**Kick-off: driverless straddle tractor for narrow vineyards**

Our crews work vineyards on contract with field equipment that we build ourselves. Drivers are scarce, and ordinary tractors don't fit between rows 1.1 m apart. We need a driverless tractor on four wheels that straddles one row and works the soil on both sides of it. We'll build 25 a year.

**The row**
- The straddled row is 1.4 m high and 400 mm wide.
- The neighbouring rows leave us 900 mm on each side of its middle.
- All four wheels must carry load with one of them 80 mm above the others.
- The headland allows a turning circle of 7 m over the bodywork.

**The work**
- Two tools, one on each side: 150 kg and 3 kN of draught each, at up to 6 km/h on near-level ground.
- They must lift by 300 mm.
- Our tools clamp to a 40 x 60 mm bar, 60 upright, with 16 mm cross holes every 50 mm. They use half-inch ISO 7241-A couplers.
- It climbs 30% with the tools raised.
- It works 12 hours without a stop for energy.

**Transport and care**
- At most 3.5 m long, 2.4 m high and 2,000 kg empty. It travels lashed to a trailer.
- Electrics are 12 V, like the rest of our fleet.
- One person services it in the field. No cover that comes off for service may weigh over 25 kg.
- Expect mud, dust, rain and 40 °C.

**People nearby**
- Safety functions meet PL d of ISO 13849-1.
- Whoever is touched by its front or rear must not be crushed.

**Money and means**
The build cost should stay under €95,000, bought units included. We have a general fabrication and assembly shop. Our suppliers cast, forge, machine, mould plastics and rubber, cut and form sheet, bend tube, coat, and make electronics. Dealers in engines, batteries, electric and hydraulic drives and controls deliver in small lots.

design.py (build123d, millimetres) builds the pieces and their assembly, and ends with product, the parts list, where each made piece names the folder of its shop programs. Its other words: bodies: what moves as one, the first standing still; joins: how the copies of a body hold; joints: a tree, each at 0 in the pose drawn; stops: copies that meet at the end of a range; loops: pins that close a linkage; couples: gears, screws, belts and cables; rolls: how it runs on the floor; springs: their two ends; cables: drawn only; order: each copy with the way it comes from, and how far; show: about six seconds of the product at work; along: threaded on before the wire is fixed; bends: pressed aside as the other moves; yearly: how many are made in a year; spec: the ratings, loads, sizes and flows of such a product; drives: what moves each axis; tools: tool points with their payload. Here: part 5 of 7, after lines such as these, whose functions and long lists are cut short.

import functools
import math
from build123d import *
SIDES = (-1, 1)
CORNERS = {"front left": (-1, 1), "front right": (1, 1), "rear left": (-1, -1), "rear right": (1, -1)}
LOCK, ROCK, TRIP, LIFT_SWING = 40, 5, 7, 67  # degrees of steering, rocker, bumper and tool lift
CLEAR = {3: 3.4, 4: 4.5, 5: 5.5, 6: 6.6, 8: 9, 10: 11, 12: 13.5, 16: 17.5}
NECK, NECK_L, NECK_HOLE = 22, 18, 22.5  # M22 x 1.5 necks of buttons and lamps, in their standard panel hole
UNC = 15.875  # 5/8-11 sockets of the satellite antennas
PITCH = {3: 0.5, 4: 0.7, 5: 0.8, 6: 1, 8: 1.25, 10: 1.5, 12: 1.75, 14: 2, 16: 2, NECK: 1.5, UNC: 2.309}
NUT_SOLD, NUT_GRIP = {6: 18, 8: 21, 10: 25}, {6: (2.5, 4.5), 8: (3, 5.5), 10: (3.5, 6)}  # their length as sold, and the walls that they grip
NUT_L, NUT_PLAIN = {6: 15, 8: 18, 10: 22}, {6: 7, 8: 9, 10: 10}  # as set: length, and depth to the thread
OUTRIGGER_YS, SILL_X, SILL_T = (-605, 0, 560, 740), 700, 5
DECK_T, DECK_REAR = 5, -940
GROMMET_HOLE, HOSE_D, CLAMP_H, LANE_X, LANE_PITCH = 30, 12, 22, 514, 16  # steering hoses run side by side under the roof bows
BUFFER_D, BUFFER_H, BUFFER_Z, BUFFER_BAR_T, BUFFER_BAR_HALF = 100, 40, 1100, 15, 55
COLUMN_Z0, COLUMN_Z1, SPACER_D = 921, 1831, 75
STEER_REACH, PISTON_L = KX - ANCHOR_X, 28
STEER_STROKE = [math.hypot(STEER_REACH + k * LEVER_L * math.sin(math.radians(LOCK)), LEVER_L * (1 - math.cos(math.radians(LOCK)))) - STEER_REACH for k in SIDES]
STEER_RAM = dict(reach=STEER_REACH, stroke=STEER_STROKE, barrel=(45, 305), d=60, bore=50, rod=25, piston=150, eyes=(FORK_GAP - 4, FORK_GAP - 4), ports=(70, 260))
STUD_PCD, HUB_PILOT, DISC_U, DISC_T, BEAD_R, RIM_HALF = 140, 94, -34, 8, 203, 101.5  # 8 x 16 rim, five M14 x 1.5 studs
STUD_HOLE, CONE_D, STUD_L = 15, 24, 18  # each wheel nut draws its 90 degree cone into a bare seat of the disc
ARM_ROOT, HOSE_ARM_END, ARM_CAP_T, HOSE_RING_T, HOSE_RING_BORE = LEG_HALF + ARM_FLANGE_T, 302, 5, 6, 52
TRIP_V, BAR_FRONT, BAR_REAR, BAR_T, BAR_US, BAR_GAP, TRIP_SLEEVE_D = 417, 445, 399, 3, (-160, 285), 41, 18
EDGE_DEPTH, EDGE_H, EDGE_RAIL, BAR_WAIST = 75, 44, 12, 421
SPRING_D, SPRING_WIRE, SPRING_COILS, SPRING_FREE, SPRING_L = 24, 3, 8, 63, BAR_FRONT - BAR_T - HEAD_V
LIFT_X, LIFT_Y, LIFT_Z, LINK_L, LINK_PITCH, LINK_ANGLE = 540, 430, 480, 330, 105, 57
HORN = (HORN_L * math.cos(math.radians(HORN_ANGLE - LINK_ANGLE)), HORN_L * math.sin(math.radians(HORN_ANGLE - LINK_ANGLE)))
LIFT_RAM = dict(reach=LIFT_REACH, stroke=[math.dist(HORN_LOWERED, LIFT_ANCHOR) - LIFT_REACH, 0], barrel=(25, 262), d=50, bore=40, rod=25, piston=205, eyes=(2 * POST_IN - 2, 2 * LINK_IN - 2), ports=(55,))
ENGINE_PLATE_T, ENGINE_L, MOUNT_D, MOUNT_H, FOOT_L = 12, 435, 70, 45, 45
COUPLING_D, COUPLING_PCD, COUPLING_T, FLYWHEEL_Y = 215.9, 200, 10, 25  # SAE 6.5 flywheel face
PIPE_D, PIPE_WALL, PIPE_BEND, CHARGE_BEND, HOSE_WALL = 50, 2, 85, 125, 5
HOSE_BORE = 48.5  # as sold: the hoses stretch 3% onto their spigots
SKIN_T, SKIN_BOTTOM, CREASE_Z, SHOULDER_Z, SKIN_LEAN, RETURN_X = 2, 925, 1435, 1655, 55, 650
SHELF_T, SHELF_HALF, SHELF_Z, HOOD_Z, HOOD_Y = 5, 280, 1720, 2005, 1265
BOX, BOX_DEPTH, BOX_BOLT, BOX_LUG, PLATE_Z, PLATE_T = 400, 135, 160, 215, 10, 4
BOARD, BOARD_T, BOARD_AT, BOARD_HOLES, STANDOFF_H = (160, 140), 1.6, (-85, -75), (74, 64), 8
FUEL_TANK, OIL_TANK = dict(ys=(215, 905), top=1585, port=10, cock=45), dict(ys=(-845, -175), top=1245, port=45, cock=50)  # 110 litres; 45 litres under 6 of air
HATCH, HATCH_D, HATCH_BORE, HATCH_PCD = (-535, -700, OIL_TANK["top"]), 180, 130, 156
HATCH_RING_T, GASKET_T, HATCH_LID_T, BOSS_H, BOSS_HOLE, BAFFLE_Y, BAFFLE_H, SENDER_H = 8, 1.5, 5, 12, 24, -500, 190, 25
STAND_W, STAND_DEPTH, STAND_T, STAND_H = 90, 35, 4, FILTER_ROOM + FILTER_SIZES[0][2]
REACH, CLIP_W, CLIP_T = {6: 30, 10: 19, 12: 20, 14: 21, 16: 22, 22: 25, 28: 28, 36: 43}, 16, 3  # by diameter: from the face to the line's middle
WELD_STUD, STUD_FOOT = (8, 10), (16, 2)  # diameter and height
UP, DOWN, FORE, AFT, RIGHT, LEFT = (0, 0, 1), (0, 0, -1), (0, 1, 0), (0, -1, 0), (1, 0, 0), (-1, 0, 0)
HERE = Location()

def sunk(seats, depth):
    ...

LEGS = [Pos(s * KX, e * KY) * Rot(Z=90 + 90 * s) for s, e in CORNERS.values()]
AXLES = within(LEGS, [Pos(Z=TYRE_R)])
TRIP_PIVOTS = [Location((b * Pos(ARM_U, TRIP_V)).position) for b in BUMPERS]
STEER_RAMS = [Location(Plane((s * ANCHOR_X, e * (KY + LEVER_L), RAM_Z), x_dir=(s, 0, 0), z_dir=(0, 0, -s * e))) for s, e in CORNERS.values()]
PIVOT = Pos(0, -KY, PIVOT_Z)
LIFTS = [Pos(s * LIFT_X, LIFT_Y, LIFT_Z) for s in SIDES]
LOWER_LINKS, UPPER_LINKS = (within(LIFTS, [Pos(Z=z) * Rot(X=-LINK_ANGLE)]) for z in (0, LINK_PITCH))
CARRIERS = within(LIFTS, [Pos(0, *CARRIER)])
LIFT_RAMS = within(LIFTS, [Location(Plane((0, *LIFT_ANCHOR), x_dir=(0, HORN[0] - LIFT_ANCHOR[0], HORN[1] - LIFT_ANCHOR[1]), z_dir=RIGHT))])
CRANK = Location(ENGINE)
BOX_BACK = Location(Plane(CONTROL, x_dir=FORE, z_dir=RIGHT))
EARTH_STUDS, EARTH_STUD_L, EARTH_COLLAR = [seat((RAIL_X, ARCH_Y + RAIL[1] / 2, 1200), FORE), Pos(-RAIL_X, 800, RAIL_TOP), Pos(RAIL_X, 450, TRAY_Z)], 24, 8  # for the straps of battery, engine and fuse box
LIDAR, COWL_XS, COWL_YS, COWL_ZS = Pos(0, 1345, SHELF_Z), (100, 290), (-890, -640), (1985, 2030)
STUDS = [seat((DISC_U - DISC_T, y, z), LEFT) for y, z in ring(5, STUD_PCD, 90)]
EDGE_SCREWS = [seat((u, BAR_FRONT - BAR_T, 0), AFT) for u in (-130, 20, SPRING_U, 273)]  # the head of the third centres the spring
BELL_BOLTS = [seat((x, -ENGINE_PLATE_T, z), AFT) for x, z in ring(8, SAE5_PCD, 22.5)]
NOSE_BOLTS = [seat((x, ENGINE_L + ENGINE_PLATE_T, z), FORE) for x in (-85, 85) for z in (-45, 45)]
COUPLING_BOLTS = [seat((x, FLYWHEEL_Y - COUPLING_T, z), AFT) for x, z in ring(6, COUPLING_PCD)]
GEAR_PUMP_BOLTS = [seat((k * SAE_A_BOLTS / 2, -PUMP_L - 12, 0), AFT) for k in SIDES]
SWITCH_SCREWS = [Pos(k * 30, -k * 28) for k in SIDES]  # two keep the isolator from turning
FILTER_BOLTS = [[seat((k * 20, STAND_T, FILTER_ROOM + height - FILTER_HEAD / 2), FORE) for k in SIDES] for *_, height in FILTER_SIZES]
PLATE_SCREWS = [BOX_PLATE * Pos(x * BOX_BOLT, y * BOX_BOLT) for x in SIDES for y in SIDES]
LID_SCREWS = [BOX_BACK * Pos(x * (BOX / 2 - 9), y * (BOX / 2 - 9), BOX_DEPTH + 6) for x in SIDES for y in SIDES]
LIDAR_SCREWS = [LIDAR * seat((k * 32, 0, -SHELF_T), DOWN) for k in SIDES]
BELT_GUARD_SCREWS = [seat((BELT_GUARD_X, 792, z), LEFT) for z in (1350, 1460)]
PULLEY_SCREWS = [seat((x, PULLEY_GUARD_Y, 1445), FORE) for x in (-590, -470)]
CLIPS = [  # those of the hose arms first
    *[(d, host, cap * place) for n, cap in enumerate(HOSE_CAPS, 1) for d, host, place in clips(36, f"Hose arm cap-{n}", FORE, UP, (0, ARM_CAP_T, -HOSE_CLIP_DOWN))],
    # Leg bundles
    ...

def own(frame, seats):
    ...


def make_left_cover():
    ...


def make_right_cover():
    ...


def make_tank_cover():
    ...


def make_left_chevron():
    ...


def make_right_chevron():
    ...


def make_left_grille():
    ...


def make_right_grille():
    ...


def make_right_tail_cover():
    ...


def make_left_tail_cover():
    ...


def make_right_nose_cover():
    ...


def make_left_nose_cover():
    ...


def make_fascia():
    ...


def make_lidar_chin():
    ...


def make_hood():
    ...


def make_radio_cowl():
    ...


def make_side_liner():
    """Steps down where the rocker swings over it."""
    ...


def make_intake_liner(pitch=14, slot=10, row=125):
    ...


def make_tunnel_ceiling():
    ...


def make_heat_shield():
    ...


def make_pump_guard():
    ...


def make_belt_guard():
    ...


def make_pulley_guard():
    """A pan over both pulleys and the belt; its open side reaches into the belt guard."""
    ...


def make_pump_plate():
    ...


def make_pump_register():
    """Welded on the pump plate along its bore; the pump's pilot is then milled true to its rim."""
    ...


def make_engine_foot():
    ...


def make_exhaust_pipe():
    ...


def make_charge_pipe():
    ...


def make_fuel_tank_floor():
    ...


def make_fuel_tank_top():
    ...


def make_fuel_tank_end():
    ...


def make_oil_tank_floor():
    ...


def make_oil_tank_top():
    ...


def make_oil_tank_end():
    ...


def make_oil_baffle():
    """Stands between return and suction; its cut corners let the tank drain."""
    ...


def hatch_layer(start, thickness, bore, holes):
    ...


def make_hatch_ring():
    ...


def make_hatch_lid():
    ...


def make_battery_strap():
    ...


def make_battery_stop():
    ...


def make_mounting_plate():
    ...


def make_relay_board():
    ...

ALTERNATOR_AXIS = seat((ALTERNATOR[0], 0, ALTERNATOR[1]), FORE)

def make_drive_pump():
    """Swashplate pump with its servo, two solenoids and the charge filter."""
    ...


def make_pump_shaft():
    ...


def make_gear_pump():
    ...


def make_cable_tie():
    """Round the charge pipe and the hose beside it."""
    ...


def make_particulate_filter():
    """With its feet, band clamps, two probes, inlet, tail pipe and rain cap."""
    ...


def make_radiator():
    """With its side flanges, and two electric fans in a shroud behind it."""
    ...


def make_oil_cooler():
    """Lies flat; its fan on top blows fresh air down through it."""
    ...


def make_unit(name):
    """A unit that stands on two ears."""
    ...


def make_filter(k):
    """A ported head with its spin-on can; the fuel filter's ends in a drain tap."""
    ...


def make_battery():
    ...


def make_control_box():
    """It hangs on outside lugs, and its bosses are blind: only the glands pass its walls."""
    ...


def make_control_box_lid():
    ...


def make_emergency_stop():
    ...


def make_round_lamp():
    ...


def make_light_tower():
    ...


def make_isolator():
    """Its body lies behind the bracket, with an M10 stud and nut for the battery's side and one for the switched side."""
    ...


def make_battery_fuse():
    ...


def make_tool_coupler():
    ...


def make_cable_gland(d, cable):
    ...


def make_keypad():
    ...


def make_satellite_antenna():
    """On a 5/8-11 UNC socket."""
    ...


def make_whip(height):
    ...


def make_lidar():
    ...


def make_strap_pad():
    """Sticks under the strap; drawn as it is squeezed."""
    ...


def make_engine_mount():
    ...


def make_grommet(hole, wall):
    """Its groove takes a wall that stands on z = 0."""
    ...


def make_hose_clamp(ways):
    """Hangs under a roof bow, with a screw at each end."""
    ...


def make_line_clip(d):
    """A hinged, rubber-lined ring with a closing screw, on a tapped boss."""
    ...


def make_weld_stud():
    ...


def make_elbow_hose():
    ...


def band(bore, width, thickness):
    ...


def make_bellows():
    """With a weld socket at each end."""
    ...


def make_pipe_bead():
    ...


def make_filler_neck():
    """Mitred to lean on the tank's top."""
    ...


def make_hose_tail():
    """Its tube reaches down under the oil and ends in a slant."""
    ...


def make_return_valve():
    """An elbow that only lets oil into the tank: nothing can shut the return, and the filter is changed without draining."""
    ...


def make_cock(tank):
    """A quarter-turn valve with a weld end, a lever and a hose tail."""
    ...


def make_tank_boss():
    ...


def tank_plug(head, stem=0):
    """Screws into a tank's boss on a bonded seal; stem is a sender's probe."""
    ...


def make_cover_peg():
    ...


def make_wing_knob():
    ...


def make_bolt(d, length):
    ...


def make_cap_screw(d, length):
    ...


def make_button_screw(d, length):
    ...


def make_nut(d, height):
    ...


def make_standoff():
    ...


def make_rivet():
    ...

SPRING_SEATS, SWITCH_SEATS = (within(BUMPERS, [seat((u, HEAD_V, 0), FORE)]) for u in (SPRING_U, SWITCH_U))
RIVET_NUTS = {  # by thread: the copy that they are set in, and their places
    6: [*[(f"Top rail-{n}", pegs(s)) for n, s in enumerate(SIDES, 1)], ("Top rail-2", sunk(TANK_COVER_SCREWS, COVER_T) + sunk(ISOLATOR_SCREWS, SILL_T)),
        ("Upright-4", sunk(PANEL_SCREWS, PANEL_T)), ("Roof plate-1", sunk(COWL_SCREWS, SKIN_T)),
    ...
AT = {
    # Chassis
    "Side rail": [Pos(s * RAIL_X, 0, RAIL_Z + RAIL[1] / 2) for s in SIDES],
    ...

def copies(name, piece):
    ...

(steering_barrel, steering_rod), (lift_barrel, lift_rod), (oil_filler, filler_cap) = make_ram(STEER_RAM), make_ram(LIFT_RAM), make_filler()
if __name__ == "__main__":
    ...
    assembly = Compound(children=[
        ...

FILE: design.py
        *copies("Pump plate", make_pump_plate()),  # Pump plate
        *copies("Pump register", make_pump_register()),  # Pump register
        *copies("Engine foot", make_engine_foot()),  # Engine foot
        *copies("Engine bolt", make_bolt(10, 30)),  # Engine bolt
        *copies("Drive pump", make_drive_pump()),  # Drive pump
        *copies("Pump shaft", make_pump_shaft()),  # Pump shaft
        *copies("Pump bolt", make_cap_screw(12, 30)),  # Pump bolt
        *copies("Gear pump", make_gear_pump()),  # Gear pump
        *copies("Gear pump bolt", make_bolt(10, 30)),  # Gear pump bolt
        *copies("Engine mount", make_engine_mount()),  # Engine mount
        *copies("Mount bolt", make_bolt(10, 25)),  # Mount bolt
        *copies("Particulate filter", make_particulate_filter()),  # Particulate filter
        *copies("Exhaust pipe", make_exhaust_pipe()),  # Exhaust pipe
        *copies("Exhaust bellows", make_bellows()),  # Exhaust bellows
        *copies("Exhaust clip", band(PIPE_D, 50, 2)),  # Exhaust clip
        *copies("Charge pipe", make_charge_pipe()),  # Charge pipe
        *copies("Pipe bead", make_pipe_bead()),  # Pipe bead
        *copies("Elbow hose", make_elbow_hose()),  # Elbow hose
        *copies("Sleeve hose", band(HOSE_BORE, 90, HOSE_WALL + (PIPE_D - HOSE_BORE) / 2)),  # Sleeve hose
        *copies("Hose clip", band(PIPE_D + 1.75 * HOSE_WALL, 12, 1)),  # Hose clip
        *copies("Cable tie", make_cable_tie()),  # Cable tie
        *copies("Heat shield", make_heat_shield()),  # Heat shield
        *copies("Pump guard", make_pump_guard()),  # Pump guard
        *copies("Belt guard", make_belt_guard()),  # Belt guard
        *copies("Pulley guard", make_pulley_guard()),  # Pulley guard
        *copies("Pulley screw", make_button_screw(5, 10)),  # Pulley screw
        *copies("Shield screw", make_button_screw(5, 10)),  # Shield screw
        *copies("Radiator", make_radiator()),  # Radiator
        *copies("Oil cooler", make_oil_cooler()),  # Oil cooler
        *copies("Cooler bolt", make_bolt(8, 25)),  # Cooler bolt
        *copies("Radiator screw", make_cap_screw(6, 16)),  # Radiator screw
        *copies("Fuel tank floor", make_fuel_tank_floor()),  # Fuel tank floor
        *copies("Fuel tank top", make_fuel_tank_top()),  # Fuel tank top
        *copies("Fuel tank end", make_fuel_tank_end()),  # Fuel tank end
        *copies("Fuel cock", make_cock(FUEL_TANK)),  # Fuel cock
        *copies("Oil tank floor", make_oil_tank_floor()),  # Oil tank floor
        *copies("Oil tank top", make_oil_tank_top()),  # Oil tank top
        *copies("Oil tank end", make_oil_tank_end()),  # Oil tank end
        *copies("Oil hose tail", make_hose_tail()),  # Oil hose tail
        *copies("Oil cock", make_cock(OIL_TANK)),  # Oil cock
        *copies("Return valve", make_return_valve()),  # Return valve
        *copies("Oil baffle", make_oil_baffle()),  # Oil baffle
        *copies("Hatch ring", make_hatch_ring()),  # Hatch ring
        *copies("Hatch gasket", hatch_layer(HATCH_RING_T, GASKET_T + 0.3, HATCH_BORE, CLEAR[6])),  # Hatch gasket
        *copies("Hatch lid", make_hatch_lid()),  # Hatch lid
        *copies("Hatch screw", make_bolt(6, 14)),  # Hatch screw
        *copies("Tank boss", make_tank_boss()),  # Tank boss
        *copies("Drain plug", tank_plug(7)),  # Drain plug
        *copies("Sight glass", tank_plug(9)),  # Sight glass
        *copies("Oil sender", tank_plug(SENDER_H, 200)),  # Oil sender
        *copies("Fuel sender", tank_plug(SENDER_H, 640)),  # Fuel sender
        *copies("Oil filler", oil_filler),  # Oil filler
        *copies("Filler neck", make_filler_neck()),  # Filler neck
        *copies("Filler cap", filler_cap),  # Filler cap
        *copies("Tank bolt", make_bolt(8, 20)),  # Tank bolt
        *copies("Header tank", make_unit("Header tank")),  # Header tank
        *copies("Modem", make_unit("Modem")),  # Modem
        *copies("Inertial unit", make_unit("Inertial unit")),  # Inertial unit
        *copies("Flow divider", make_unit("Flow divider")),  # Flow divider
        *copies("Air cleaner", make_unit("Air cleaner")),  # Air cleaner
        *copies("Intercooler", make_unit("Intercooler")),  # Intercooler
        *copies("Front node", make_unit("Front node")),  # Front node
        *copies("Engine relay box", make_unit("Engine relay box")),  # Engine relay box
        *copies("Fuse box", make_unit("Fuse box")),  # Fuse box
        *copies("Sounder", make_unit("Sounder")),  # Sounder
        *copies("Rear node", make_unit("Rear node")),  # Rear node
        *copies("Valve bank", make_unit("Valve bank")),  # Valve bank
        *copies("Oil filter", make_filter(0)),  # Oil filter
        *copies("Fuel filter", make_filter(1)),  # Fuel filter
        *copies("Filter bolt", make_cap_screw(8, 16)),  # Filter bolt
        *copies("Navigation computer", make_unit("Navigation computer")),  # Navigation computer
        *copies("Hydraulic controller", make_unit("Hydraulic controller")),  # Hydraulic controller
        *copies("Safety controller", make_unit("Safety controller")),  # Safety controller
        *copies("Satellite receiver", make_unit("Satellite receiver")),  # Satellite receiver
        *copies("Supply converter", make_unit("Supply converter")),  # Supply converter
        *copies("Unit bolt", make_bolt(8, 25)),  # Unit bolt
        *copies("Module screw", make_cap_screw(4, 8)),  # Module screw
        *copies("Battery", make_battery()),  # Battery
        *copies("Battery fuse", make_battery_fuse()),  # Battery fuse
        *copies("Battery stop", make_battery_stop()),  # Battery stop
        *copies("Battery strap", make_battery_strap()),  # Battery strap
        *copies("Strap pad", make_strap_pad()),  # Strap pad
        *copies("Control box", make_control_box()),  # Control box
        *copies("Control box lid", make_control_box_lid()),  # Control box lid
        *copies("Box screw", make_cap_screw(6, 10)),  # Box screw
        *copies("Lid screw", make_cap_screw(6, 20)),  # Lid screw
        *copies("Mounting plate", make_mounting_plate()),  # Mounting plate
        *copies("Relay board", make_relay_board()),  # Relay board
        *copies("Board standoff", make_standoff()),  # Board standoff
        *copies("Board screw", make_cap_screw(3, 6)),  # Board screw
        *copies("Grommet", make_grommet(GROMMET_HOLE, DECK_T)),  # Grommet
        *copies("Bundle grommet", make_grommet(HOSE_RING_BORE, HOSE_RING_T)),  # Bundle grommet
        *copies("Hose clamp", make_hose_clamp(1)),  # Hose clamp
        *copies("Lane clamp", make_hose_clamp(4)),  # Lane clamp
        *copies("Clamp screw", make_cap_screw(6, 35)),  # Clamp screw
        *copies("Weld stud", make_weld_stud()),  # Weld stud
        *copies("Line clip 6", make_line_clip(6)),  # Line clip 6
        *copies("Line clip 10", make_line_clip(10)),  # Line clip 10
        *copies("Line clip 12", make_line_clip(12)),  # Line clip 12
        *copies("Line clip 14", make_line_clip(14)),  # Line clip 14
        *copies("Line clip 16", make_line_clip(16)),  # Line clip 16

        *copies("Line clip 22", make_line_clip(22)),  # Line clip 22
        *copies("Line clip 28", make_line_clip(28)),  # Line clip 28
        *copies("Line clip 36", make_line_clip(36)),  # Line clip 36
        *copies("Trunk gland", make_cable_gland(25, 14)),  # Trunk gland
        *copies("Trunk gland nut", make_nut(25, 6)),  # Trunk gland nut
        *copies("Aerial gland", make_cable_gland(12, 6)),  # Aerial gland
        *copies("Aerial gland nut", make_nut(12, 5)),  # Aerial gland nut
        *copies("Tool coupler", make_tool_coupler()),  # Tool coupler
        *copies("Emergency stop", make_emergency_stop()),  # Emergency stop
        *copies("Headlamp", make_round_lamp()),  # Headlamp
        *copies("Tail lamp", make_round_lamp()),  # Tail lamp
        *copies("Light tower", make_light_tower()),  # Light tower
        *copies("Keypad", make_keypad()),  # Keypad
        *copies("Isolator", make_isolator()),  # Isolator
        *copies("Switch screw", make_button_screw(6, 16)),  # Switch screw
        *copies("Panel nut", make_nut(NECK, 5)),  # Panel nut
        *copies("Satellite antenna", make_satellite_antenna()),  # Satellite antenna
        *copies("Antenna bolt", make_bolt(UNC, 22.2)),  # Antenna bolt
        *copies("Rear whip", make_whip(185)),  # Rear whip
        *copies("Front whip", make_whip(175)),  # Front whip
        *copies("Whip nut", make_nut(16, 8)),  # Whip nut
        *copies("Lidar", make_lidar()),  # Lidar
        *copies("Lidar screw", make_cap_screw(6, 16)),  # Lidar screw
        *copies("Left cover", make_left_cover()),  # Left cover
        *copies("Right cover", make_right_cover()),  # Right cover
        *copies("Tank cover", make_tank_cover()),  # Tank cover
        *copies("Left chevron", make_left_chevron()),  # Left chevron
        *copies("Right chevron", make_right_chevron()),  # Right chevron
        *copies("Left grille", make_left_grille()),  # Left grille
        *copies("Right grille", make_right_grille()),  # Right grille
        *copies("Cover rivet", make_rivet()),  # Cover rivet
        *copies("Cover knob", make_wing_knob()),  # Cover knob
        *copies("Cover peg", make_cover_peg()),  # Cover peg
        *copies("Isolator screw", make_button_screw(6, 20)),  # Isolator screw
        *copies("Cover screw", make_button_screw(6, 16)),  # Cover screw
        *copies("Left tail cover", make_left_tail_cover()),  # Left tail cover
        *copies("Right tail cover", make_right_tail_cover()),  # Right tail cover
        *copies("Left nose cover", make_left_nose_cover()),  # Left nose cover
        *copies("Right nose cover", make_right_nose_cover()),  # Right nose cover
        *copies("Fascia", make_fascia()),  # Fascia
        *copies("Lidar chin", make_lidar_chin()),  # Lidar chin
        *copies("Hood", make_hood()),  # Hood
        *copies("Radio cowl", make_radio_cowl()),  # Radio cowl
        *copies("Head screw", make_button_screw(5, 10)),  # Head screw
        *copies("Side liner", make_side_liner()),  # Side liner
        *copies("Intake liner", make_intake_liner()),  # Intake liner
        *copies("Tunnel ceiling", make_tunnel_ceiling()),  # Tunnel ceiling
        *copies("Liner screw", make_button_screw(5, 10)),  # Liner screw
    ])


# ---------------------------------------------------------------- the product

S355, S235, DC01, CHROMOLY, STAINLESS, BRONZE = "structural steel S355", "mild steel S235", "steel DC01", "alloy steel 42CrMo4", "stainless steel 304", "phosphor bronze"
GREY, FRAME, DARK, ORANGE = "#5d666e paint", "#4a5157 paint", "#303235 paint", "#e8501e paint"
ZINC, RUBBER, PLASTIC, BLUE = "zinc steel", "black rubber", "black plastic", "#1f3fb0 rubber"
WHEEL, WHEEL_MOTOR = "wheel 8 x 16 with tyre 260/70 R16", "radial-piston hydraulic wheel motor 300 cm3, 350 bar, with spring brake and two-channel speed sensor"
STEERING_RAM = f"double-acting hydraulic cylinder 50/25, stroke {STEER_STROKE[1] - STEER_STROKE[0]:.0f}, with spherical eyes"
LIFTING_RAM = f"single-acting hydraulic cylinder 40/25, stroke {-LIFT_RAM['stroke'][0]:.0f}, with burst valve and position sensor"
DIESEL, DRIVE_PUMP = "three-cylinder turbo diesel engine 41 kW, 185 N m, SAE 5, with 12 V starter and 110 A alternator", "closed-loop swashplate pump 28 cm3, SAE B, with charge pump and 12 V control"


def made(name, material, finish):
    return {"folder": name.lower().replace(" ", "_").replace("-", "_"), "material": material, "finish": finish}


def iso(name):
    return {"bought": name, "finish": ZINC}


def threads(d, mouths, depth, outside=False, pitch=None):
    return [{"male": outside, "d": d, "pitch": pitch or PITCH[d], "from": list(m.position), "to": list((m * Pos(Z=-depth)).position)} for m in mouths]


def male(d, length):
    return threads(d, [HERE], length, True)[0]


def unit(name, grams, finish, *its_threads, **more):
    return {"bought": name, "grams": grams, "finish": finish, **({"threads": list(its_threads)} if its_threads else {}), **more}


def rivet_nut(d):
    name = f"knurled small-head blind rivet nut M{d} x {NUT_SOLD[d]}, grip {NUT_GRIP[d][0]} to {NUT_GRIP[d][1]}"
    return unit(name, round(d ** 3 / 100), ZINC, *threads(d, [Pos(Z=-NUT_PLAIN[d])], NUT_L[d] - NUT_PLAIN[d]), material=S235)


PIECES = {
    "Side rail": made("Side rail", S355, FRAME),
    "Rail cap": made("Rail cap", S355, FRAME),
    "Post": made("Post", S355, FRAME),
    "Tail post": made("Tail post", S355, FRAME),
    "Axle beam": made("Axle beam", S355, FRAME),
    "Rear arch": made("Rear arch", S355, FRAME),
    "Middle beam": made("Middle beam", S355, FRAME),
    "Tail beam": made("Tail beam", S355, FRAME),
    "Roof rail": made("Roof rail", S355, FRAME),
    "Outrigger": made("Outrigger", S355, FRAME),
    "Sill": made("Sill", S355, FRAME),
    "Left deck": made("Left deck", S355, FRAME),
    "Right deck": made("Right deck", S355, FRAME),
    "Upright": made("Upright", S355, FRAME),
    "Deck rib": made("Deck rib", S355, FRAME),
    "Roof prop": made("Roof prop", S355, FRAME),
    "Top rail": made("Top rail", S355, FRAME),
    "Roof bow": made("Roof bow", S355, FRAME),
    "Roof plate": made("Roof plate", S355, FRAME),
    "Antenna plate": made("Antenna plate", S355, FRAME),
    "Equipment tray": made("Equipment tray", S355, FRAME),
    "Yoke": made("Yoke", S355, FRAME),
    "Column tie": made("Column tie", S355, FRAME),
    "Rocker leg": made("Rocker leg", S355, FRAME),
    "Tie-down eye": made("Tie-down eye", S355, FRAME),
    "Column tube": made("Column tube", S355, FRAME),
    "Column collar": made("Column collar", S355, FRAME),
    "Pivot lug": made("Pivot lug", S355, FRAME),
    "Rocker lug": made("Rocker lug", S355, FRAME),
    "Rocker boss": made("Rocker boss", S355, FRAME),
    "Guide arm": made("Guide arm", S355, FRAME),
    "Pad shim": made("Pad shim", S235, ZINC),
    "Guide pad": made("Guide pad", "acetal (POM)", PLASTIC),
    "Pad screw": iso("ISO4762 M6x25"),
    "Nose stay": made("Nose stay", S235, FRAME),
    "Tail stay": made("Tail stay", S235, FRAME),
    "Hood stay": made("Hood stay", S235, DARK),
    "Isolator bracket": made("Isolator bracket", S355, FRAME),
    "Keypad panel": made("Keypad panel", S235, DARK),
    "M6 rivet nut": rivet_nut(6),
    "M8 rivet nut": rivet_nut(8),
    "M10 rivet nut": rivet_nut(10),
    "Rocker pin": made("Rocker pin", CHROMOLY, ZINC),
    "Buffer bar": made("Buffer bar", S355, FRAME),
    "Rocker buffer": unit("rubber buffer 100 x 40 with M16 stud, 12 kN", 620, RUBBER, male(16, BUFFER_BAR_T), material="rubber NR"),
    "Anchor post": made("Anchor post", S355, FRAME),
    "Anchor lug": made("Anchor lug", S355, FRAME),
    "Engine bearer": made("Engine bearer", S355, FRAME),
    "Engine cradle": made("Engine cradle", S235, FRAME),
    "Head shelf": made("Head shelf", S235, DARK),
    "Hood bridge": made("Hood bridge", S235, DARK),
    "Lamp back": made("Lamp back", S235, DARK),
    "Bundle guide": made("Bundle guide", S355, FRAME),
    "Cover bracket": made("Cover bracket", S235, FRAME),
    "Box bar": made("Box bar", S355, FRAME),
    "Radiator lug": made("Radiator lug", S355, FRAME),
    "Filter stand": made("Filter stand", S235, FRAME),
    "Earth stud": unit("weld-on earthing stud M10, its collar masked from paint", 35, "steel", *threads(10, [Pos(Z=EARTH_STUD_L)], EARTH_STUD_L - EARTH_COLLAR, True), material=S235),
    "Earth nut": iso("ISO4032 M10"),
    "Leg cheek": made("Leg cheek", S235, FRAME),
    "Leg back": made("Leg back", S235, FRAME),
    "Leg soffit": made("Leg soffit", S235, FRAME),
    "Leg pad": made("Leg pad", S355, FRAME),
    "Motor plate": made("Motor plate", S355, FRAME),
    "Motor guard": made("Motor guard", S235, FRAME),
    "Kingpin": made("Kingpin", CHROMOLY, "steel"),
    "Kingpin flange": made("Kingpin flange", CHROMOLY, FRAME),
    "Kingpin dowel": iso("ISO2338 12x90"),
    "Flange bolt": iso("ISO4017 M12x40"),
    "Thrust spacer": made("Thrust spacer", STAINLESS, "stainless steel"),
    "Column bush": made("Column bush", BRONZE, "bronze"),
    "Column wiper": unit("V-ring seal 75", 12, RUBBER, material="rubber NBR"),
    "Grease nipple": unit("grease nipple DIN 71412 M8", 6, ZINC, male(8, 7)),
    "Lever hub": made("Lever hub", S355, ZINC),
    "Lever arm": made("Lever arm", S355, ZINC),
    "Lever key": unit("parallel key DIN 6885 B 18 x 11 x 63", 98, "steel", material="steel C45"),
    "Shim ring": unit("shim ring DIN 988 65 x 85 x 1", 18, "steel", material=DC01),
    "End cap": made("End cap", S355, ZINC),
    "Cap bolt": iso("ISO4017 M16x35"),
    "Steering barrel": unit(STEERING_RAM, 3800, DARK),
    "Steering rod": unit(STEERING_RAM, 1500, "chrome"),
    "Ram pin": made("Ram pin", CHROMOLY, ZINC),
    "Sensor bracket": made("Sensor bracket", S235, ZINC),
    "Bracket screw": iso("ISO4762 M6x12"),
    "Angle sensor": unit("contactless two-channel absolute angle sensor, CAN, 12 V", 60, PLASTIC),
    "Sensor magnet": unit("magnet carrier for a 24 mm bolt head", 20, PLASTIC, material="PA6"),
    "Sensor screw": iso("ISO4762 M4x10"),
    "Wheel motor": unit(WHEEL_MOTOR, 25000, DARK),
    "Wheel shaft": unit(WHEEL_MOTOR, 8000, FRAME, *threads(14, sunk(STUDS, -STUD_L), STUD_L + DISC_T, True, 1.5)),
    "Motor bolt": iso("ISO4762 M12x35"),
    "Tyre": unit(WHEEL, 23000, RUBBER, material="rubber NR"),
    "Rim": unit(WHEEL, 13000, FRAME),
    "Wheel nut": unit("wheel nut M14 x 1.5 with cone seat and collar, class 10, 19 across flats", 30, ZINC, *threads(14, [Pos(Z=13.5)], 18, pitch=1.5)),
    "Guard screw": iso("ISO7380 M6x10"),
    "Arm flange": made("Arm flange", S355, FRAME),
    "Arm bolt": iso("ISO4017 M8x16"),
    "Hose arm": made("Hose arm", S355, FRAME),
    "Hose arm cap": made("Hose arm cap", S355, FRAME),
    "Hose ring": made("Hose ring", S355, FRAME),
    "Bumper arm": made("Bumper arm", S355, FRAME),
    "Bumper head": made("Bumper head", S355, FRAME),
    "Bumper bar": made("Bumper bar", S235, FRAME),
    "Safety edge": unit("two-channel pressure-sensitive safety edge 44 x 75 on its rail, 445 long, ISO 13856-2, trips under 50 N, crushes 60, 8k2 end resistors", 900, RUBBER, *threads(8, sunk(EDGE_SCREWS, BAR_T), EDGE_RAIL)),
    "Bumper sleeve": made("Bumper sleeve", BRONZE, "bronze"),
    "Bumper bolt": iso("ISO4017 M12x65"),
    "Bumper nut": iso("ISO7040 M12"),
    "Bumper spring": made("Bumper spring", "spring steel", ZINC),
    "Spring spigot": iso("ISO4762 M8x10"),
    "Edge screw": iso("ISO4762 M8x12"),
    "Bumper switch": unit("inductive safety switch M12 x 1, 12 V, range 4 mm", 60, "chrome", *threads(12, [Pos(Z=SPRING_L - 2)], SPRING_L + 33, True, 1)),
    "Switch nut": iso("ISO4035 M12x1"),
    "Post cheek": made("Post cheek", S355, FRAME),
    "Lower link": made("Lower link", S355, FRAME),
    "Upper link": made("Upper link", S355, FRAME),
    "Link boss": made("Link boss", S355, FRAME),
    "Link bush": made("Link bush", BRONZE, "bronze"),
    "Carrier cheek": made("Carrier cheek", S355, FRAME),
    "Tool sleeve": made("Tool sleeve", S355, FRAME),
    "Tool bar": made("Tool bar", S355, FRAME),
    "Cross tube": made("Cross tube", S355, FRAME),
    "Sleeve bolt": iso("ISO4017 M8x25"),
    "Lift barrel": unit(LIFTING_RAM, 2900, DARK),
    "Lift rod": unit(LIFTING_RAM, 1400, "chrome"),
    "Post pin": made("Post pin", CHROMOLY, ZINC),
    "Horn pin": made("Horn pin", CHROMOLY, ZINC),
    "Pin shim": unit("shim ring DIN 988 25 x 35 x 1", 4, "steel", material=DC01),
    "Circlip": unit("circlip DIN 471 25 x 1.2", 2, ZINC, material="spring steel", flexible=True),
    "Engine": unit(DIESEL, 112000, "#1e1f21 paint", *threads(10, sunk(BELL_BOLTS + NOSE_BOLTS, ENGINE_PLATE_T), 25), *threads(5, sunk(own(CRANK, BELT_GUARD_SCREWS + PULLEY_SCREWS), SKIN_T), 20)),
    "Engine fittings": unit(DIESEL, 10000, "#77797b paint"),
    "Intake manifold": unit(DIESEL, 2500, DARK),
    "Starter": unit(DIESEL, 6000, DARK),
    "Alternator": unit(DIESEL, 3500, "#77797b paint"),
    "Alternator rotor": unit(DIESEL, 2000, "steel"),
    "Alternator belt": unit("ribbed belt 5PK 780", 70, RUBBER, material="rubber EPDM"),
    "Crankshaft": unit(DIESEL, 26500, "steel", *threads(8, sunk(COUPLING_BOLTS, COUPLING_T), 20)),
    "Pump coupling": unit("flexible flywheel coupling SAE 6.5 to SAE B spline, 240 N m, 0.5 mm of offset", 1300, PLASTIC),
    "Coupling bolt": iso("ISO4762 M8x25"),
    "Pump plate": made("Pump plate", S235, ZINC),
    "Pump register": made("Pump register", S235, ZINC),
    "Engine foot": made("Engine foot", S235, DARK),
    "Engine bolt": iso("ISO4017 M10x30"),
    "Drive pump": unit(DRIVE_PUMP, 26000, DARK, *threads(10, sunk(GEAR_PUMP_BOLTS, 12), 24)),
    "Pump shaft": unit(DRIVE_PUMP, 800, "steel"),
    "Pump bolt": iso("ISO4762 M12x30"),
    "Gear pump": unit("gear pump 23 cm3, SAE A, 56 L/min at 180 bar", 5000, "aluminium"),
    "Gear pump bolt": iso("ISO4017 M10x30"),
    "Engine mount": unit("rubber engine mount 70 x 45, M10", 350, RUBBER, male(10, 28), *threads(10, [Pos(Z=MOUNT_H)], 18), material="rubber NR"),
    "Mount bolt": iso("ISO4017 M10x25"),
    "Particulate filter": unit("diesel particulate filter in an insulated double-wall can, with two probes, tail pipe and rain cap", 14000, "stainless steel", material=STAINLESS),
    "Exhaust pipe": made("Exhaust pipe", STAINLESS, "stainless steel"),
    "Exhaust bellows": unit("two-ply exhaust bellows 50 x 150 with weld sockets, 12 axial and 6 lateral", 420, "stainless steel", material=STAINLESS),
    "Exhaust clip": unit("exhaust sleeve clamp 50", 160, "stainless steel", material=STAINLESS),
    "Charge pipe": made("Charge pipe", "aluminium 6061-T4", "aluminium"),
    "Pipe bead": unit("weld-on beaded hose end 50, SAE J1231", 50, "aluminium", material="aluminium 6061-T4"),
    "Elbow hose": unit("silicone elbow hose 50", 250, BLUE, material="silicone"),
    "Sleeve hose": unit("silicone sleeve hose 50", 90, BLUE, material="silicone"),
    "Hose clip": unit("hose clip 50 to 70", 25, "stainless steel", material=STAINLESS),
    "Cable tie": unit("cable tie 7.6 x 370, heat-stabilised", 4, PLASTIC, material="PA6"),
    "Heat shield": made("Heat shield", DC01, FRAME),
    "Pump guard": made("Pump guard", DC01, FRAME),
    "Belt guard": made("Belt guard", DC01, FRAME),
    "Pulley guard": made("Pulley guard", DC01, DARK),
    "Pulley screw": iso("ISO7380 M5x10"),
    "Shield screw": iso("ISO7380 M5x10"),
    "Radiator": unit("radiator with two reversing electric fans, 12 V 300 W together, 0.9 m3/s", 16000, "black paint"),
    "Oil cooler": unit("oil cooler with electric fan 12 V 200 W", 13000, DARK),
    "Cooler bolt": iso("ISO4017 M8x25"),
    "Radiator screw": iso("ISO4762 M6x16"),
    "Fuel tank floor": made("Fuel tank floor", S235, DARK),
    "Fuel tank top": made("Fuel tank top", S235, DARK),
    "Fuel tank end": made("Fuel tank end", S235, DARK),
    "Fuel cock": unit("three-piece ball valve DN 6, with weld end and hose tail 10", 110, DARK, material=S235),
    "Oil tank floor": made("Oil tank floor", S235, DARK),
    "Oil tank top": made("Oil tank top", S235, DARK),
    "Oil tank end": made("Oil tank end", S235, DARK),
    "Oil hose tail": unit("weld-on hose tail 16 with dip tube 250", 210, DARK, material=S235),
    "Oil cock": unit("butterfly suction valve DN 40, with strainer, lockable lever, weld end and hose tail 45", 420, DARK, material=S235),
    "Return valve": unit("elbow check valve DN 20, opens at 0.3 bar, 100 L/min, with weld end and hose tail 20", 340, DARK, material=S235),
    "Oil baffle": made("Oil baffle", S235, "steel"),
    "Hatch ring": made("Hatch ring", S235, DARK),
    "Hatch gasket": unit("flange gasket 180 x 130, six holes", 28, RUBBER, material="rubber NBR"),
    "Hatch lid": made("Hatch lid", S235, ZINC),
    "Hatch screw": iso("ISO4017 M6x14"),
    "Tank boss": unit("weld-on boss M22 x 1.5", 50, DARK, *threads(NECK, [Pos(Z=BOSS_H)], BOSS_H), material=S235),
    "Drain plug": unit("magnetic drain plug M22 x 1.5 with bonded seal", 65, ZINC, male(NECK, BOSS_H)),
    "Sight glass": unit("oil sight glass M22 x 1.5 with bonded seal", 30, "brass", male(NECK, BOSS_H)),
    "Oil sender": unit("oil level and temperature sensor M22 x 1.5, 12 V", 180, ZINC, male(NECK, BOSS_H)),
    "Fuel sender": unit("fuel level sensor M22 x 1.5, 12 V", 320, ZINC, male(NECK, BOSS_H)),
    "Oil filler": unit("weld-on filler neck 60", 190, DARK, material=S235),
    "Filler neck": unit("weld-on filler neck 60, mitred at 45 degrees", 460, DARK, material=S235),
    "Filler cap": unit("vented bayonet filler cap 60", 80, PLASTIC, material="PA6"),
    "Tank bolt": iso("ISO4017 M8x20"),
    "Header tank": unit("coolant header tank 4 L", 900, PLASTIC),
    "Modem": unit("cellular modem and safety remote-control receiver with two-channel stop output, PL d, 12 V", 450, "aluminium"),
    "Inertial unit": unit("inertial measuring unit with two-channel safe output at a set sideways lean, PL d, CAN, 12 V", 250, DARK),
    "Flow divider": unit("four-way traction flow divider with normally open free-wheel bypass and brake valve, 350 bar, two coils 12 V 1.5 A", 19000, ZINC),
    "Air cleaner": unit("dry air cleaner 6 inch", 1900, PLASTIC),
    "Intercooler": unit("charge-air cooler with electric fan 12 V 80 W", 5800, "aluminium"),
    "Front node": unit("safety input and output node, CAN, 12 V 50 A, with fused outputs", 350, PLASTIC),
    "Engine relay box": unit("sealed relay box, 12 V, with fused run (20 A), glow (50 A) and start (50 A) relays", 520, PLASTIC),
    "Fuse box": unit("sealed fuse box 12 V with M8 studs: a 250 A through bar with bolt-in fuses of 100, 60, 30 and 20 A, a separate 125 A way, and a 150 A negative bar", 750, PLASTIC),
    "Sounder": unit("warning sounder 12 V 6 W, 107 dB(A), IP67", 200, PLASTIC),
    "Rear node": unit("safety input and output node, CAN, 12 V 50 A, with fused outputs", 350, PLASTIC),
    "Valve bank": unit("seven-section proportional valve bank with load-holding valves, 180 bar, steering sections limited to 80 bar, own tank port for the lift sections, coils 12 V 1.5 A", 21000, DARK),
    "Oil filter": unit("spin-on return oil filter 10 micron, 100 L/min, with 1.7 bar bypass", 2400, DARK, *threads(8, sunk(FILTER_BOLTS[0], STAND_T), 16)),
    "Fuel filter": unit("spin-on fuel filter with water trap and drain tap", 900, "white paint", *threads(8, sunk(FILTER_BOLTS[1], STAND_T), 16)),
    "Filter bolt": iso("ISO4762 M8x16"),
    "Navigation computer": unit("fanless navigation computer with CAN and Ethernet, 12 V 40 W", 1200, "aluminium"),
    "Hydraulic controller": unit("mobile hydraulic controller, CAN, 24 outputs of 2 A in six separately fed groups, 12 V", 700, PLASTIC),
    "Safety controller": unit("two-channel safety controller, PL d, with safety-edge, safe-output, wheel-speed and read-back inputs, CAN, 12 V", 400, "yellow plastic"),
    "Satellite receiver": unit("two-antenna RTK receiver, 12 V", 200, "aluminium"),
    "Supply converter": unit("regulated DC-DC converter for vehicles, 6 to 32 V in, 12 V 6 A out", 220, "aluminium"),
    "Unit bolt": iso("ISO4017 M8x25"),
    "Module screw": iso("ISO4762 M4x8"),
    "Battery": unit("lead starter battery 12 V 80 Ah, size L3", 19000, PLASTIC),
    "Battery fuse": unit("battery-post fuse 300 A, with clamp and insulating cap", 120, "red plastic"),
    "Battery stop": made("Battery stop", S355, FRAME),
    "Battery strap": made("Battery strap", S235, ZINC),
    "Strap pad": unit("self-adhesive pad of firm EPDM foam, ASTM D1056 2A5, 40 square and 20 thick as sold", 12, RUBBER, material="foam"),
    "Control box": unit("enclosure 400 x 400 x 140, IP66", 4200, "light grey paint", *threads(6, sunk(own(BOX_BACK, LID_SCREWS), 6), 16), *threads(6, sunk(own(BOX_BACK, PLATE_SCREWS), PLATE_T), 7.5)),
    "Control box lid": unit("gasketed lid for enclosure 400 x 400", 1600, "light grey paint"),
    "Box screw": iso("ISO4762 M6x10"),
    "Lid screw": iso("ISO4762 M6x20"),
    "Mounting plate": made("Mounting plate", "galvanised steel DX51D", ZINC),
    "Relay board": made("Relay board", "FR4", "green plastic"),
    "Board standoff": unit("hexagon standoff M3 x 8, male and female", 2, "brass", male(3, 5), *threads(3, [Pos(Z=STANDOFF_H)], 6)),
    "Board screw": iso("ISO4762 M3x6"),
    "Grommet": unit("grommet for a hole of 30", 6, RUBBER, material="rubber EPDM"),
    "Bundle grommet": unit("grommet for a hole of 52", 14, RUBBER, material="rubber EPDM"),
    "Hose clamp": unit("block clamp DIN 3015 for a hose of 12", 20, PLASTIC, material="PP"),
    "Lane clamp": unit("block clamp for four hoses of 12", 35, PLASTIC, material="PP"),
    "Clamp screw": iso("ISO4762 M6x35"),
    "Weld stud": unit("weld-on stud M8 x 10 with a 16 mm foot", 6, "steel", *threads(WELD_STUD[0], [Pos(Z=WELD_STUD[1])], WELD_STUD[1] - STUD_FOOT[1], True), material=S235),
    **{f"Line clip {d}": unit(f"rubber-lined pipe clip {d} with M8 boss, {reach} to its middle", 10 + 2 * d, ZINC, *threads(WELD_STUD[0], [Pos(Z=WELD_STUD[1] + 2)], WELD_STUD[1] + 2 - STUD_FOOT[1])) for d, reach in REACH.items()},
    "Trunk gland": unit("cable gland M25 x 1.5", 20, PLASTIC, *threads(25, [HERE], 10, True, 1.5)),
    "Trunk gland nut": unit("gland lock nut M25 x 1.5", 4, PLASTIC, *threads(25, [Pos(Z=6)], 6, pitch=1.5)),
    "Aerial gland": unit("cable gland M12 x 1.5", 4, PLASTIC, *threads(12, [HERE], 10, True, 1.5)),
    "Aerial gland nut": unit("gland lock nut M12 x 1.5", 1, PLASTIC, *threads(12, [Pos(Z=5)], 5, pitch=1.5)),
    "Tool coupler": unit("push-pull bulkhead coupler ISO 7241-A, half inch", 250, ZINC, male(NECK, NECK_L)),
    "Emergency stop": unit("emergency stop button 22 mm, two normally closed contacts, M12 plug", 70, "#e2451f plastic", male(NECK, NECK_L)),
    "Headlamp": unit("round LED headlamp 12 V 15 W", 220, "white plastic", male(NECK, NECK_L)),
    "Tail lamp": unit("round LED tail lamp 12 V 3 W", 150, "#e8404e plastic", male(NECK, NECK_L)),
    "Light tower": unit("three-tier LED light tower 12 V 6 W", 260, "#b9c9bf plastic", male(NECK, NECK_L)),
    "Keypad": unit("CAN keypad with five keys, 12 V, M12 plug", 180, PLASTIC, male(NECK, NECK_L)),
    "Isolator": unit("battery isolator switch 12 V 250 A with two M10 studs, for mounting behind a panel", 520, PLASTIC, *threads(6, sunk(SWITCH_SCREWS, SILL_T), 14)),
    "Switch screw": iso("ISO7380 M6x16"),
    "Panel nut": unit("panel nut M22 x 1.5", 8, ZINC, *threads(NECK, [Pos(Z=5)], 5)),
    "Satellite antenna": unit("RTK antenna, 5/8-11 socket", 450, "white plastic", *threads(UNC, [Pos(Z=22)], 22)),
    "Antenna bolt": unit("hexagon bolt 5/8-11 UNC x 7/8", 65, ZINC, male(UNC, 22.2)),
    "Rear whip": unit("radio whip antenna 433 MHz", 60, PLASTIC, male(16, 16)),
    "Front whip": unit("cellular whip antenna", 60, PLASTIC, male(16, 16)),
    "Whip nut": iso("ISO4035 M16"),
    "Lidar": unit("outdoor 3D safety lidar, IEC TS 62998, PL d, with safe outputs for a slow and a stop field, 12 V 12 W", 950, PLASTIC, *threads(6, sunk(own(LIDAR, LIDAR_SCREWS), SHELF_T), 13)),
    "Lidar screw": iso("ISO4762 M6x16"),
    "Left cover": made("Left cover", DC01, GREY),
    "Right cover": made("Right cover", DC01, GREY),
    "Tank cover": made("Tank cover", DC01, GREY),
    "Left chevron": made("Left chevron", DC01, ORANGE),
    "Right chevron": made("Right chevron", DC01, ORANGE),
    "Left grille": made("Left grille", DC01, DARK),
    "Right grille": made("Right grille", DC01, DARK),
    "Cover rivet": iso("RIVET 4x3"),
    "Cover knob": unit("wing knob M8 x 14", 25, PLASTIC, male(8, 14)),
    "Cover peg": unit("cone-point locating pin 10 x 14 with M6 stud", 10, "blackened steel", male(6, 14)),
    "Isolator screw": iso("ISO7380 M6x20"),
    "Cover screw": iso("ISO7380 M6x16"),
    "Left tail cover": made("Left tail cover", DC01, DARK),
    "Right tail cover": made("Right tail cover", DC01, DARK),
    "Left nose cover": made("Left nose cover", DC01, DARK),
    "Right nose cover": made("Right nose cover", DC01, DARK),
    "Fascia": made("Fascia", DC01, ORANGE) | {"inside": DARK},
    "Lidar chin": made("Lidar chin", DC01, DARK),
    "Hood": made("Hood", DC01, DARK),
    "Radio cowl": made("Radio cowl", DC01, DARK),
    "Head screw": iso("ISO7380 M5x10"),
    "Side liner": made("Side liner", DC01, DARK),
    "Intake liner": made("Intake liner", DC01, DARK),
    "Tunnel ceiling": made("Tunnel ceiling", DC01, DARK),
    "Liner screw": iso("ISO7380 M5x10"),
}


def every(*names):
    return [f"{name}-{k + 1}" for name in names for k in range(len(AT[name]))]


def some(name, *numbers):
    return [f"{name}-{k}" for k in numbers]


def share(k, parts, *names):
    """The k-th of so many equal shares of each piece's copies."""
    return [c for name in names for c in every(name)[k * len(AT[name]) // parts:(k + 1) * len(AT[name]) // parts]]


def retainers(*numbers):
    return some("Pin shim", *numbers) + some("Circlip", *numbers)


def nut_hosts():
    """Each rivet nut with the copy that it is set in."""
    return [pair for d, rows in RIVET_NUTS.items() for pair in zip(every(f"M{d} rivet nut"), [host for host, nuts in rows for _ in nuts])]


def nuts_in(*hosts):
    return [nut for nut, host in nut_hosts() if host.startswith(hosts)]


def studs_on(d, host):
    return [stud for stud, clip in zip(every("Weld stud"), CLIPS) if clip[:2] == (d, host)]


def clips_on(d, host):
    return [clip for clip, on in zip(every(f"Line clip {d}"), [on for size, on, _ in CLIPS if size == d]) if on == host]


def at(place, x=0, y=0, z=0):
    return list((place * Pos(x, y, z)).position)


HANDS = ("left", "right")
LEG_PARTS = ("Leg cheek", "Leg back", "Leg soffit", "Leg pad", "Motor plate", "Motor guard", "Guard screw", "Kingpin", "Kingpin flange", "Kingpin dowel", "Flange bolt", "Thrust spacer", "Column wiper", "Lever hub", "Lever arm", "Lever key", "Sensor magnet",
             "Wheel motor", "Motor bolt", "Hose arm", "Hose arm cap", "Hose ring", "Bumper arm", "Bumper head", "Bumper spring", "Spring spigot", "Bumper switch", "Switch nut")
SENSING = ("Column tube", "Column collar", "Anchor post", "Anchor lug", "Sensor bracket", "Bracket screw", "Angle sensor", "Sensor screw")
BODIES = {
    "frame": [],
    "rocker": [*share(1, 2, "Axle beam", *SENSING), *every("Rocker leg", "Rocker lug", "Rocker boss"), *some("Yoke", *range(7, 13)), *some("Column bush", *range(5, 11)), *some("Grease nipple", *range(5, 10)), *some("Ram pin", 7, 8), *retainers(7, 8)],
    "crank": every("Crankshaft", "Pump coupling", "Coupling bolt", "Pump shaft"),
    "alternator": every("Alternator rotor"),
}
JOINTS = [
    {"name": "rocker", "type": "hinge", "on": "frame", "moves": "rocker", "at": at(PIVOT), "axis": FORE, "range": [-ROCK, ROCK], "holds_by": "load"},
    {"name": "engine", "type": "hinge", "on": "frame", "moves": "crank", "at": at(CRANK), "axis": FORE},
    {"name": "alternator", "type": "hinge", "on": "frame", "moves": "alternator", "at": at(CRANK * ALTERNATOR_AXIS, z=ENGINE_L), "axis": FORE},
]
COUPLES = [{"follows": "alternator", "drive": "engine", "between": ["Alternator rotor-1", "Crankshaft-1"], "belt": "Alternator belt-1"}]
STOPS_AT = [{"joint": "rocker", "at": s * ROCK, "between": [f"Rocker leg-{k + 1}", f"Rocker buffer-{k + 1}"]} for k, s in enumerate(SIDES)]
DRIVES = [{"joint": "engine", "by": ["Engine-1", "Crankshaft-1"], "rated": 150, "peak": 185, "speed": 15600, "brake": False}]
LOOPS, SPRINGS = [], []
for k, (corner, (s, e)) in enumerate(CORNERS.items()):
    n, carrier, leg = k + 1, "frame" if e > 0 else "rocker", f"{corner} leg"
    BODIES |= {
        leg: share(k, 4, *LEG_PARTS) + [f"{name}-{n}" for name in ("End cap", "Cap bolt", "Ram pin", "Pin shim", "Circlip", "Bundle grommet", "Shim ring", "Weld stud", "Line clip 36")] + share(k, 8, "Arm flange", "Arm bolt") + share(k + 4, 8, "Arm flange", "Arm bolt"),
        f"{corner} wheel": share(k, 4, "Wheel shaft", "Tyre", "Rim", "Wheel nut"),
        f"{corner} bumper": share(k, 4, "Bumper bar", "Safety edge", "Edge screw", "Bumper sleeve", "Bumper bolt", "Bumper nut"),
        f"{corner} barrel": [f"Steering barrel-{n}"],
        f"{corner} rod": [f"Steering rod-{n}"],
    }
    JOINTS += [
        {"name": f"{corner} steering", "type": "hinge", "on": carrier, "moves": leg, "at": at(LEGS[k], z=COLUMN_Z0), "axis": UP, "range": [-LOCK, LOCK]},
        {"name": f"{corner} wheel", "type": "hinge", "on": leg, "moves": f"{corner} wheel", "at": at(AXLES[k]), "axis": LEFT},
        {"name": f"{corner} bumper", "type": "hinge", "on": leg, "moves": f"{corner} bumper", "at": at(TRIP_PIVOTS[k]), "axis": (0, 0, -s * e), "range": [0, TRIP]},
        {"name": f"{corner} ram swing", "type": "hinge", "on": carrier, "moves": f"{corner} barrel", "at": at(STEER_RAMS[k]), "axis": UP},
        {"name": f"{corner} ram", "type": "slide", "on": f"{corner} barrel", "moves": f"{corner} rod", "at": at(STEER_RAMS[k], STEER_RAM["piston"]), "axis": (s, 0, 0), "range": STEER_STROKE},
    ]
    LOOPS += [{"between": [f"{corner} rod", leg], "at": at(STEER_RAMS[k], STEER_REACH), "axis": UP}]
    STOPS_AT += [{"joint": f"{corner} bumper", "at": angle, "between": [f"Bumper bar-{n}", f"{name}-{n}"]} for angle, name in ((0, "Bumper arm"), (TRIP, "Bumper head"))]
    STOPS_AT += [{"joint": f"{corner} ram", "at": end, "between": [f"Steering rod-{n}", f"Steering barrel-{n}"]} for end in STEER_STROKE]
    SPRINGS += [{"copy": f"Bumper spring-{n}", "from": [leg, at(SPRING_SEATS[k])], "to": [f"{corner} bumper", at(SPRING_SEATS[k], z=SPRING_L)]}]
    DRIVES += [
        {"joint": f"{corner} steering", "by": [f"Steering barrel-{n}", f"Steering rod-{n}"], "rated": 1000, "peak": 1100, "speed": 25, "brake": True},  # 80 bar on the annulus at full lock; the brake is its load-holding valves
        {"joint": f"{corner} wheel", "by": [f"Wheel motor-{n}", f"Wheel shaft-{n}"], "rated": 900, "peak": 1400, "speed": 248, "brake": True},  # 300 cm3 at 210 and 325 bar; 6 km/h
    ]
for k, hand in enumerate(HANDS):
    n, pins = k + 1, [5 * k + 4, 5 * k + 5]
    BODIES |= {
        f"{hand} lower link": share(k, 2, "Lower link", "Horn pin") + share(k, 4, "Link boss", "Link bush") + retainers(18 + n) + some("Grease nipple", 10 + 2 * k, 11 + 2 * k),
        f"{hand} upper link": share(k, 2, "Upper link") + share(k + 2, 4, "Link boss", "Link bush") + some("Grease nipple", 14 + 2 * k, 15 + 2 * k),
        f"{hand} tool carrier": share(k, 2, "Carrier cheek", "Tool sleeve", "Tool bar", "Cross tube", "Sleeve bolt") + some("Post pin", *pins) + retainers(*[8 + pin for pin in pins]) + nuts_in(f"Cross tube-{n}"),
        f"{hand} lift barrel": [f"Lift barrel-{n}"],
        f"{hand} lift rod": [f"Lift rod-{n}"],
    }
    JOINTS += [
        {"name": f"{hand} lift", "type": "hinge", "on": "frame", "moves": f"{hand} lower link", "at": at(LIFTS[k]), "axis": RIGHT, "range": [0, LIFT_SWING]},
        {"name": f"{hand} upper link", "type": "hinge", "on": "frame", "moves": f"{hand} upper link", "at": at(UPPER_LINKS[k]), "axis": RIGHT},
        {"name": f"{hand} carrier", "type": "hinge", "on": f"{hand} lower link", "moves": f"{hand} tool carrier", "at": at(CARRIERS[k]), "axis": RIGHT},
        {"name": f"{hand} lift ram swing", "type": "hinge", "on": "frame", "moves": f"{hand} lift barrel", "at": at(LIFT_RAMS[k]), "axis": RIGHT},
        {"name": f"{hand} lift ram", "type": "slide", "on": f"{hand} lift barrel", "moves": f"{hand} lift rod", "at": at(LIFT_RAMS[k], LIFT_RAM["piston"]), "axis": list(Plane(LIFT_RAMS[k]).x_dir), "range": LIFT_RAM["stroke"]},
    ]
    LOOPS += [
        {"between": [f"{hand} upper link", f"{hand} tool carrier"], "at": at(CARRIERS[k], z=LINK_PITCH), "axis": RIGHT},
        {"between": [f"{hand} lift rod", f"{hand} lower link"], "at": at(LIFTS[k], 0, *HORN), "axis": RIGHT},
    ]
    STOPS_AT += [{"joint": f"{hand} lift ram", "at": end, "between": [f"Lift rod-{n}", f"Lift barrel-{n}"]} for end in LIFT_RAM["stroke"]]
    DRIVES += [{"joint": f"{hand} lift", "by": [f"Lift barrel-{n}", f"Lift rod-{n}"], "rated": 1400, "peak": 2500, "speed": 18, "brake": True}]  # 100 and 180 bar; it lifts only, and the brake is its load-holding valve


def joined(name, other, numbers=None, how="weld"):
    """Each copy to the other piece's copy of that number (0: none); without numbers, in equal shares."""
    count, others = len(AT[name]), len(AT[other])
    numbers = numbers or [k * others // count + 1 for k in range(count)]
    return [[copy, f"{other}-{n}", how] for copy, n in zip(every(name), numbers) if n]


BY_SIDE = (1, 2) * 8
# All screws and nuts but the knobs and the lock nuts are set with medium-strength threadlocker, for which there is no join
# Welds are MAG fillets, stitched along sheet and unbroken on the tanks.
JOINS = [
    *joined("Outrigger", "Side rail"), *joined("Outrigger", "Sill"), *joined("Post cheek", "Outrigger", (3, 3, 7, 7)), *joined("Outrigger", "Engine bearer", (0, 0, 1, 1)),
    *joined("Rail cap", "Side rail", BY_SIDE), *joined("Post", "Side rail", BY_SIDE), *joined("Tail post", "Side rail"), *joined("Tail post", "Tail beam"),
    *joined("Post", "Axle beam", (1, 1)), *joined("Post", "Roof rail", (0, 0, 1, 2)), *joined("Post", "Rear arch", (0, 0, 0, 0, 1, 1)),
    *joined("Roof rail", "Axle beam", (1, 1)), *joined("Roof rail", "Rear arch"), *joined("Roof rail", "Middle beam"), *joined("Roof rail", "Equipment tray"),
    *joined("Column tie", "Post", (1, 2)), *joined("Yoke", "Column tie", (1, 0, 0, 2, *[0] * 8, 1, 2)), *joined("Yoke", "Axle beam", (0, 1, 1, 0, 1, 1, 0, 2, 2, 0, 2, 2)),
    *joined("Yoke", "Rocker leg", (*[0] * 6, 1, 1, 0, 2, 2)), *joined("Yoke", "Column tube", (1, 1, 1, 2, 2, 2, 3, 3, 3, 4, 4, 4, 1, 2)), *joined("Column collar", "Column tube"),
    *joined("Tie-down eye", "Column tie", (1, 2)), *joined("Tie-down eye", "Tail post", (0, 0, 1, 2)), *joined("Anchor post", "Axle beam"), *joined("Anchor lug", "Anchor post"),
    *joined("Pivot lug", "Rear arch", (1,)), *joined("Pivot lug", "Tail beam", (0, 1)), *joined("Rocker lug", "Axle beam", (2, 2)), *joined("Rocker lug", "Rocker boss"),
    *joined("Buffer bar", "Tail post"), *joined("Buffer bar", "Post", (5, 6)), *joined("Box bar", "Post", (4, 4)), *joined("Head shelf", "Axle beam", (1,)), *joined("Hood bridge", "Head shelf"),
    *joined("Lamp back", "Head shelf"), *joined("Bundle guide", "Side rail", BY_SIDE), *joined("Guide arm", "Post", (5, 6)), *joined("Guide arm", "Tail post", (0, 0, 1, 2)),
    *joined("Nose stay", "Post", (1, 2)), *joined("Tail stay", "Tail post"), *joined("Hood stay", "Axle beam", (1,)),
    *joined("Outrigger", "Left deck", (1, 1)), *joined("Outrigger", "Right deck", (0,) * 4 + (1,) * 4), *joined("Left deck", "Sill", (1,)), *joined("Right deck", "Sill", (2,)),

    *joined("Upright", "Left deck", (1, 1)), *joined("Upright", "Right deck", (0, 0, 1, 1, 1)), *joined("Upright", "Top rail", (1, 1, 2, 2, 2)),
    *joined("Deck rib", "Side rail", (1, 2, 2)), *joined("Deck rib", "Left deck", (1,)), *joined("Deck rib", "Right deck", (0, 1, 1)), *joined("Deck rib", "Upright", (1, 3, 5)),
    *joined("Roof prop", "Rear arch", (1, 1)), *joined("Roof prop", "Roof rail", (0, 0, 1, 2)), *joined("Roof prop", "Roof bow", (1, 1, 5, 5)),
    *joined("Radiator lug", "Post", (5, 3)), *joined("Earth stud", "Post", (6,)), *joined("Earth stud", "Side rail", (0, 1)), *joined("Earth stud", "Equipment tray", (0, 0, 1)),
    *joined("Filter stand", "Left deck", (1,)), *joined("Filter stand", "Right deck", (0, 1)), *[[stud, host, "weld"] for stud, (_, host, _) in zip(every("Weld stud"), CLIPS)],
    *joined("Cover bracket", "Left deck", (1,) * 4), *joined("Cover bracket", "Right deck", (0,) * 4 + (1,) * 5),
    *joined("Battery stop", "Right deck"), *joined("Roof bow", "Top rail", (1,) * 5), *joined("Roof bow", "Top rail", (2,) * 5), *joined("Roof bow", "Roof plate", (1, 1, 1, 1)), *joined("Antenna plate", "Roof bow", (5, 1)),
    *joined("Engine cradle", "Top rail", (1,)), *joined("Engine cradle", "Engine bearer"),
    *joined("Leg cheek", "Leg back"), *joined("Leg cheek", "Leg soffit"), *joined("Leg cheek", "Motor plate"), *joined("Leg cheek", "Leg pad"), *joined("Leg pad", "Leg back"), *joined("Lever arm", "Lever hub"),
    *joined("Kingpin flange", "Kingpin", how="press"), *joined("Kingpin dowel", "Kingpin", how="press"),
    *joined("Bumper arm", "Arm flange", (1, 2, 3, 4)), *joined("Hose arm", "Arm flange", (5, 6, 7, 8)), *joined("Bumper head", "Bumper arm"), *joined("Hose ring", "Hose arm cap"), *joined("Hose arm cap", "Hose arm"),
    *joined("Link boss", "Lower link", (1, 1, 3, 3)), *joined("Link boss", "Lower link", (2, 2, 4, 4)), *joined("Link boss", "Upper link", (0,) * 4 + (1, 1, 3, 3)), *joined("Link boss", "Upper link", (0,) * 4 + (2, 2, 4, 4)),
    *joined("Carrier cheek", "Tool sleeve"), *joined("Tool bar", "Tool sleeve"),
    *[join for tank in ("Fuel", "Oil") for a, b in (("tank top", "tank floor"), ("tank end", "tank floor"), ("tank end", "tank top")) for join in joined(f"{tank} {a}", f"{tank} {b}")],
    *joined("Fuel cock", "Fuel tank end"), *joined("Oil cock", "Oil tank end", (2,)), *joined("Return valve", "Oil tank end", (1,)),
    *joined("Oil filler", "Oil tank top"), *joined("Filler neck", "Fuel tank top"), *joined("Oil hose tail", "Oil tank top"), *joined("Hatch ring", "Oil tank top"), *joined("Oil baffle", "Oil tank floor"),
    *joined("Tank boss", "Oil tank floor", (1,)), *joined("Tank boss", "Oil tank top", (0, 1, 1)), *joined("Tank boss", "Fuel tank floor", (0, 0, 0, 1)), *joined("Tank boss", "Fuel tank top", (0, 0, 0, 0, 1)),
    *joined("Filler cap", "Oil filler", (1,), "press"), *joined("Filler cap", "Filler neck", (0, 1), "press"),  # a quarter turn locks each on its bayonet
    *[[nut, host, "crimp"] for nut, host in nut_hosts()], *joined("Battery fuse", "Battery", how="clamp"), *joined("Strap pad", "Battery strap", how="glue"),
    *joined("Column bush", "Column collar", range(1, 9), "press"), *joined("Column bush", "Rocker boss", (0,) * 8 + (1, 1), "press"), *joined("Link bush", "Link boss", how="press"),
    *joined("Column wiper", "Thrust spacer", how="press"), *joined("Sensor magnet", "Cap bolt", (1, 2, 3, 4), "glue"),
    *joined("Grommet", "Left deck", (1,), "snap"), *joined("Grommet", "Right deck", (0, 1), "snap"), *joined("Grommet", "Lamp back", (0, 0, 1, 2), "snap"),
    *joined("Bundle grommet", "Hose ring", (1, 2, 3, 4), "snap"), *joined("Bundle grommet", "Bundle guide", (0, 0, 0, 0, 1, 2, 3, 4), "snap"),
    *joined("Exhaust pipe", "Exhaust bellows"), *joined("Exhaust clip", "Exhaust pipe", how="clamp"), *joined("Exhaust clip", "Engine fittings", (1,), "clamp"), *joined("Exhaust clip", "Particulate filter", (0, 1), "clamp"),
    *joined("Pipe bead", "Charge pipe"), *joined("Cable tie", "Charge pipe", how="tie"), *joined("Pump register", "Pump plate"),
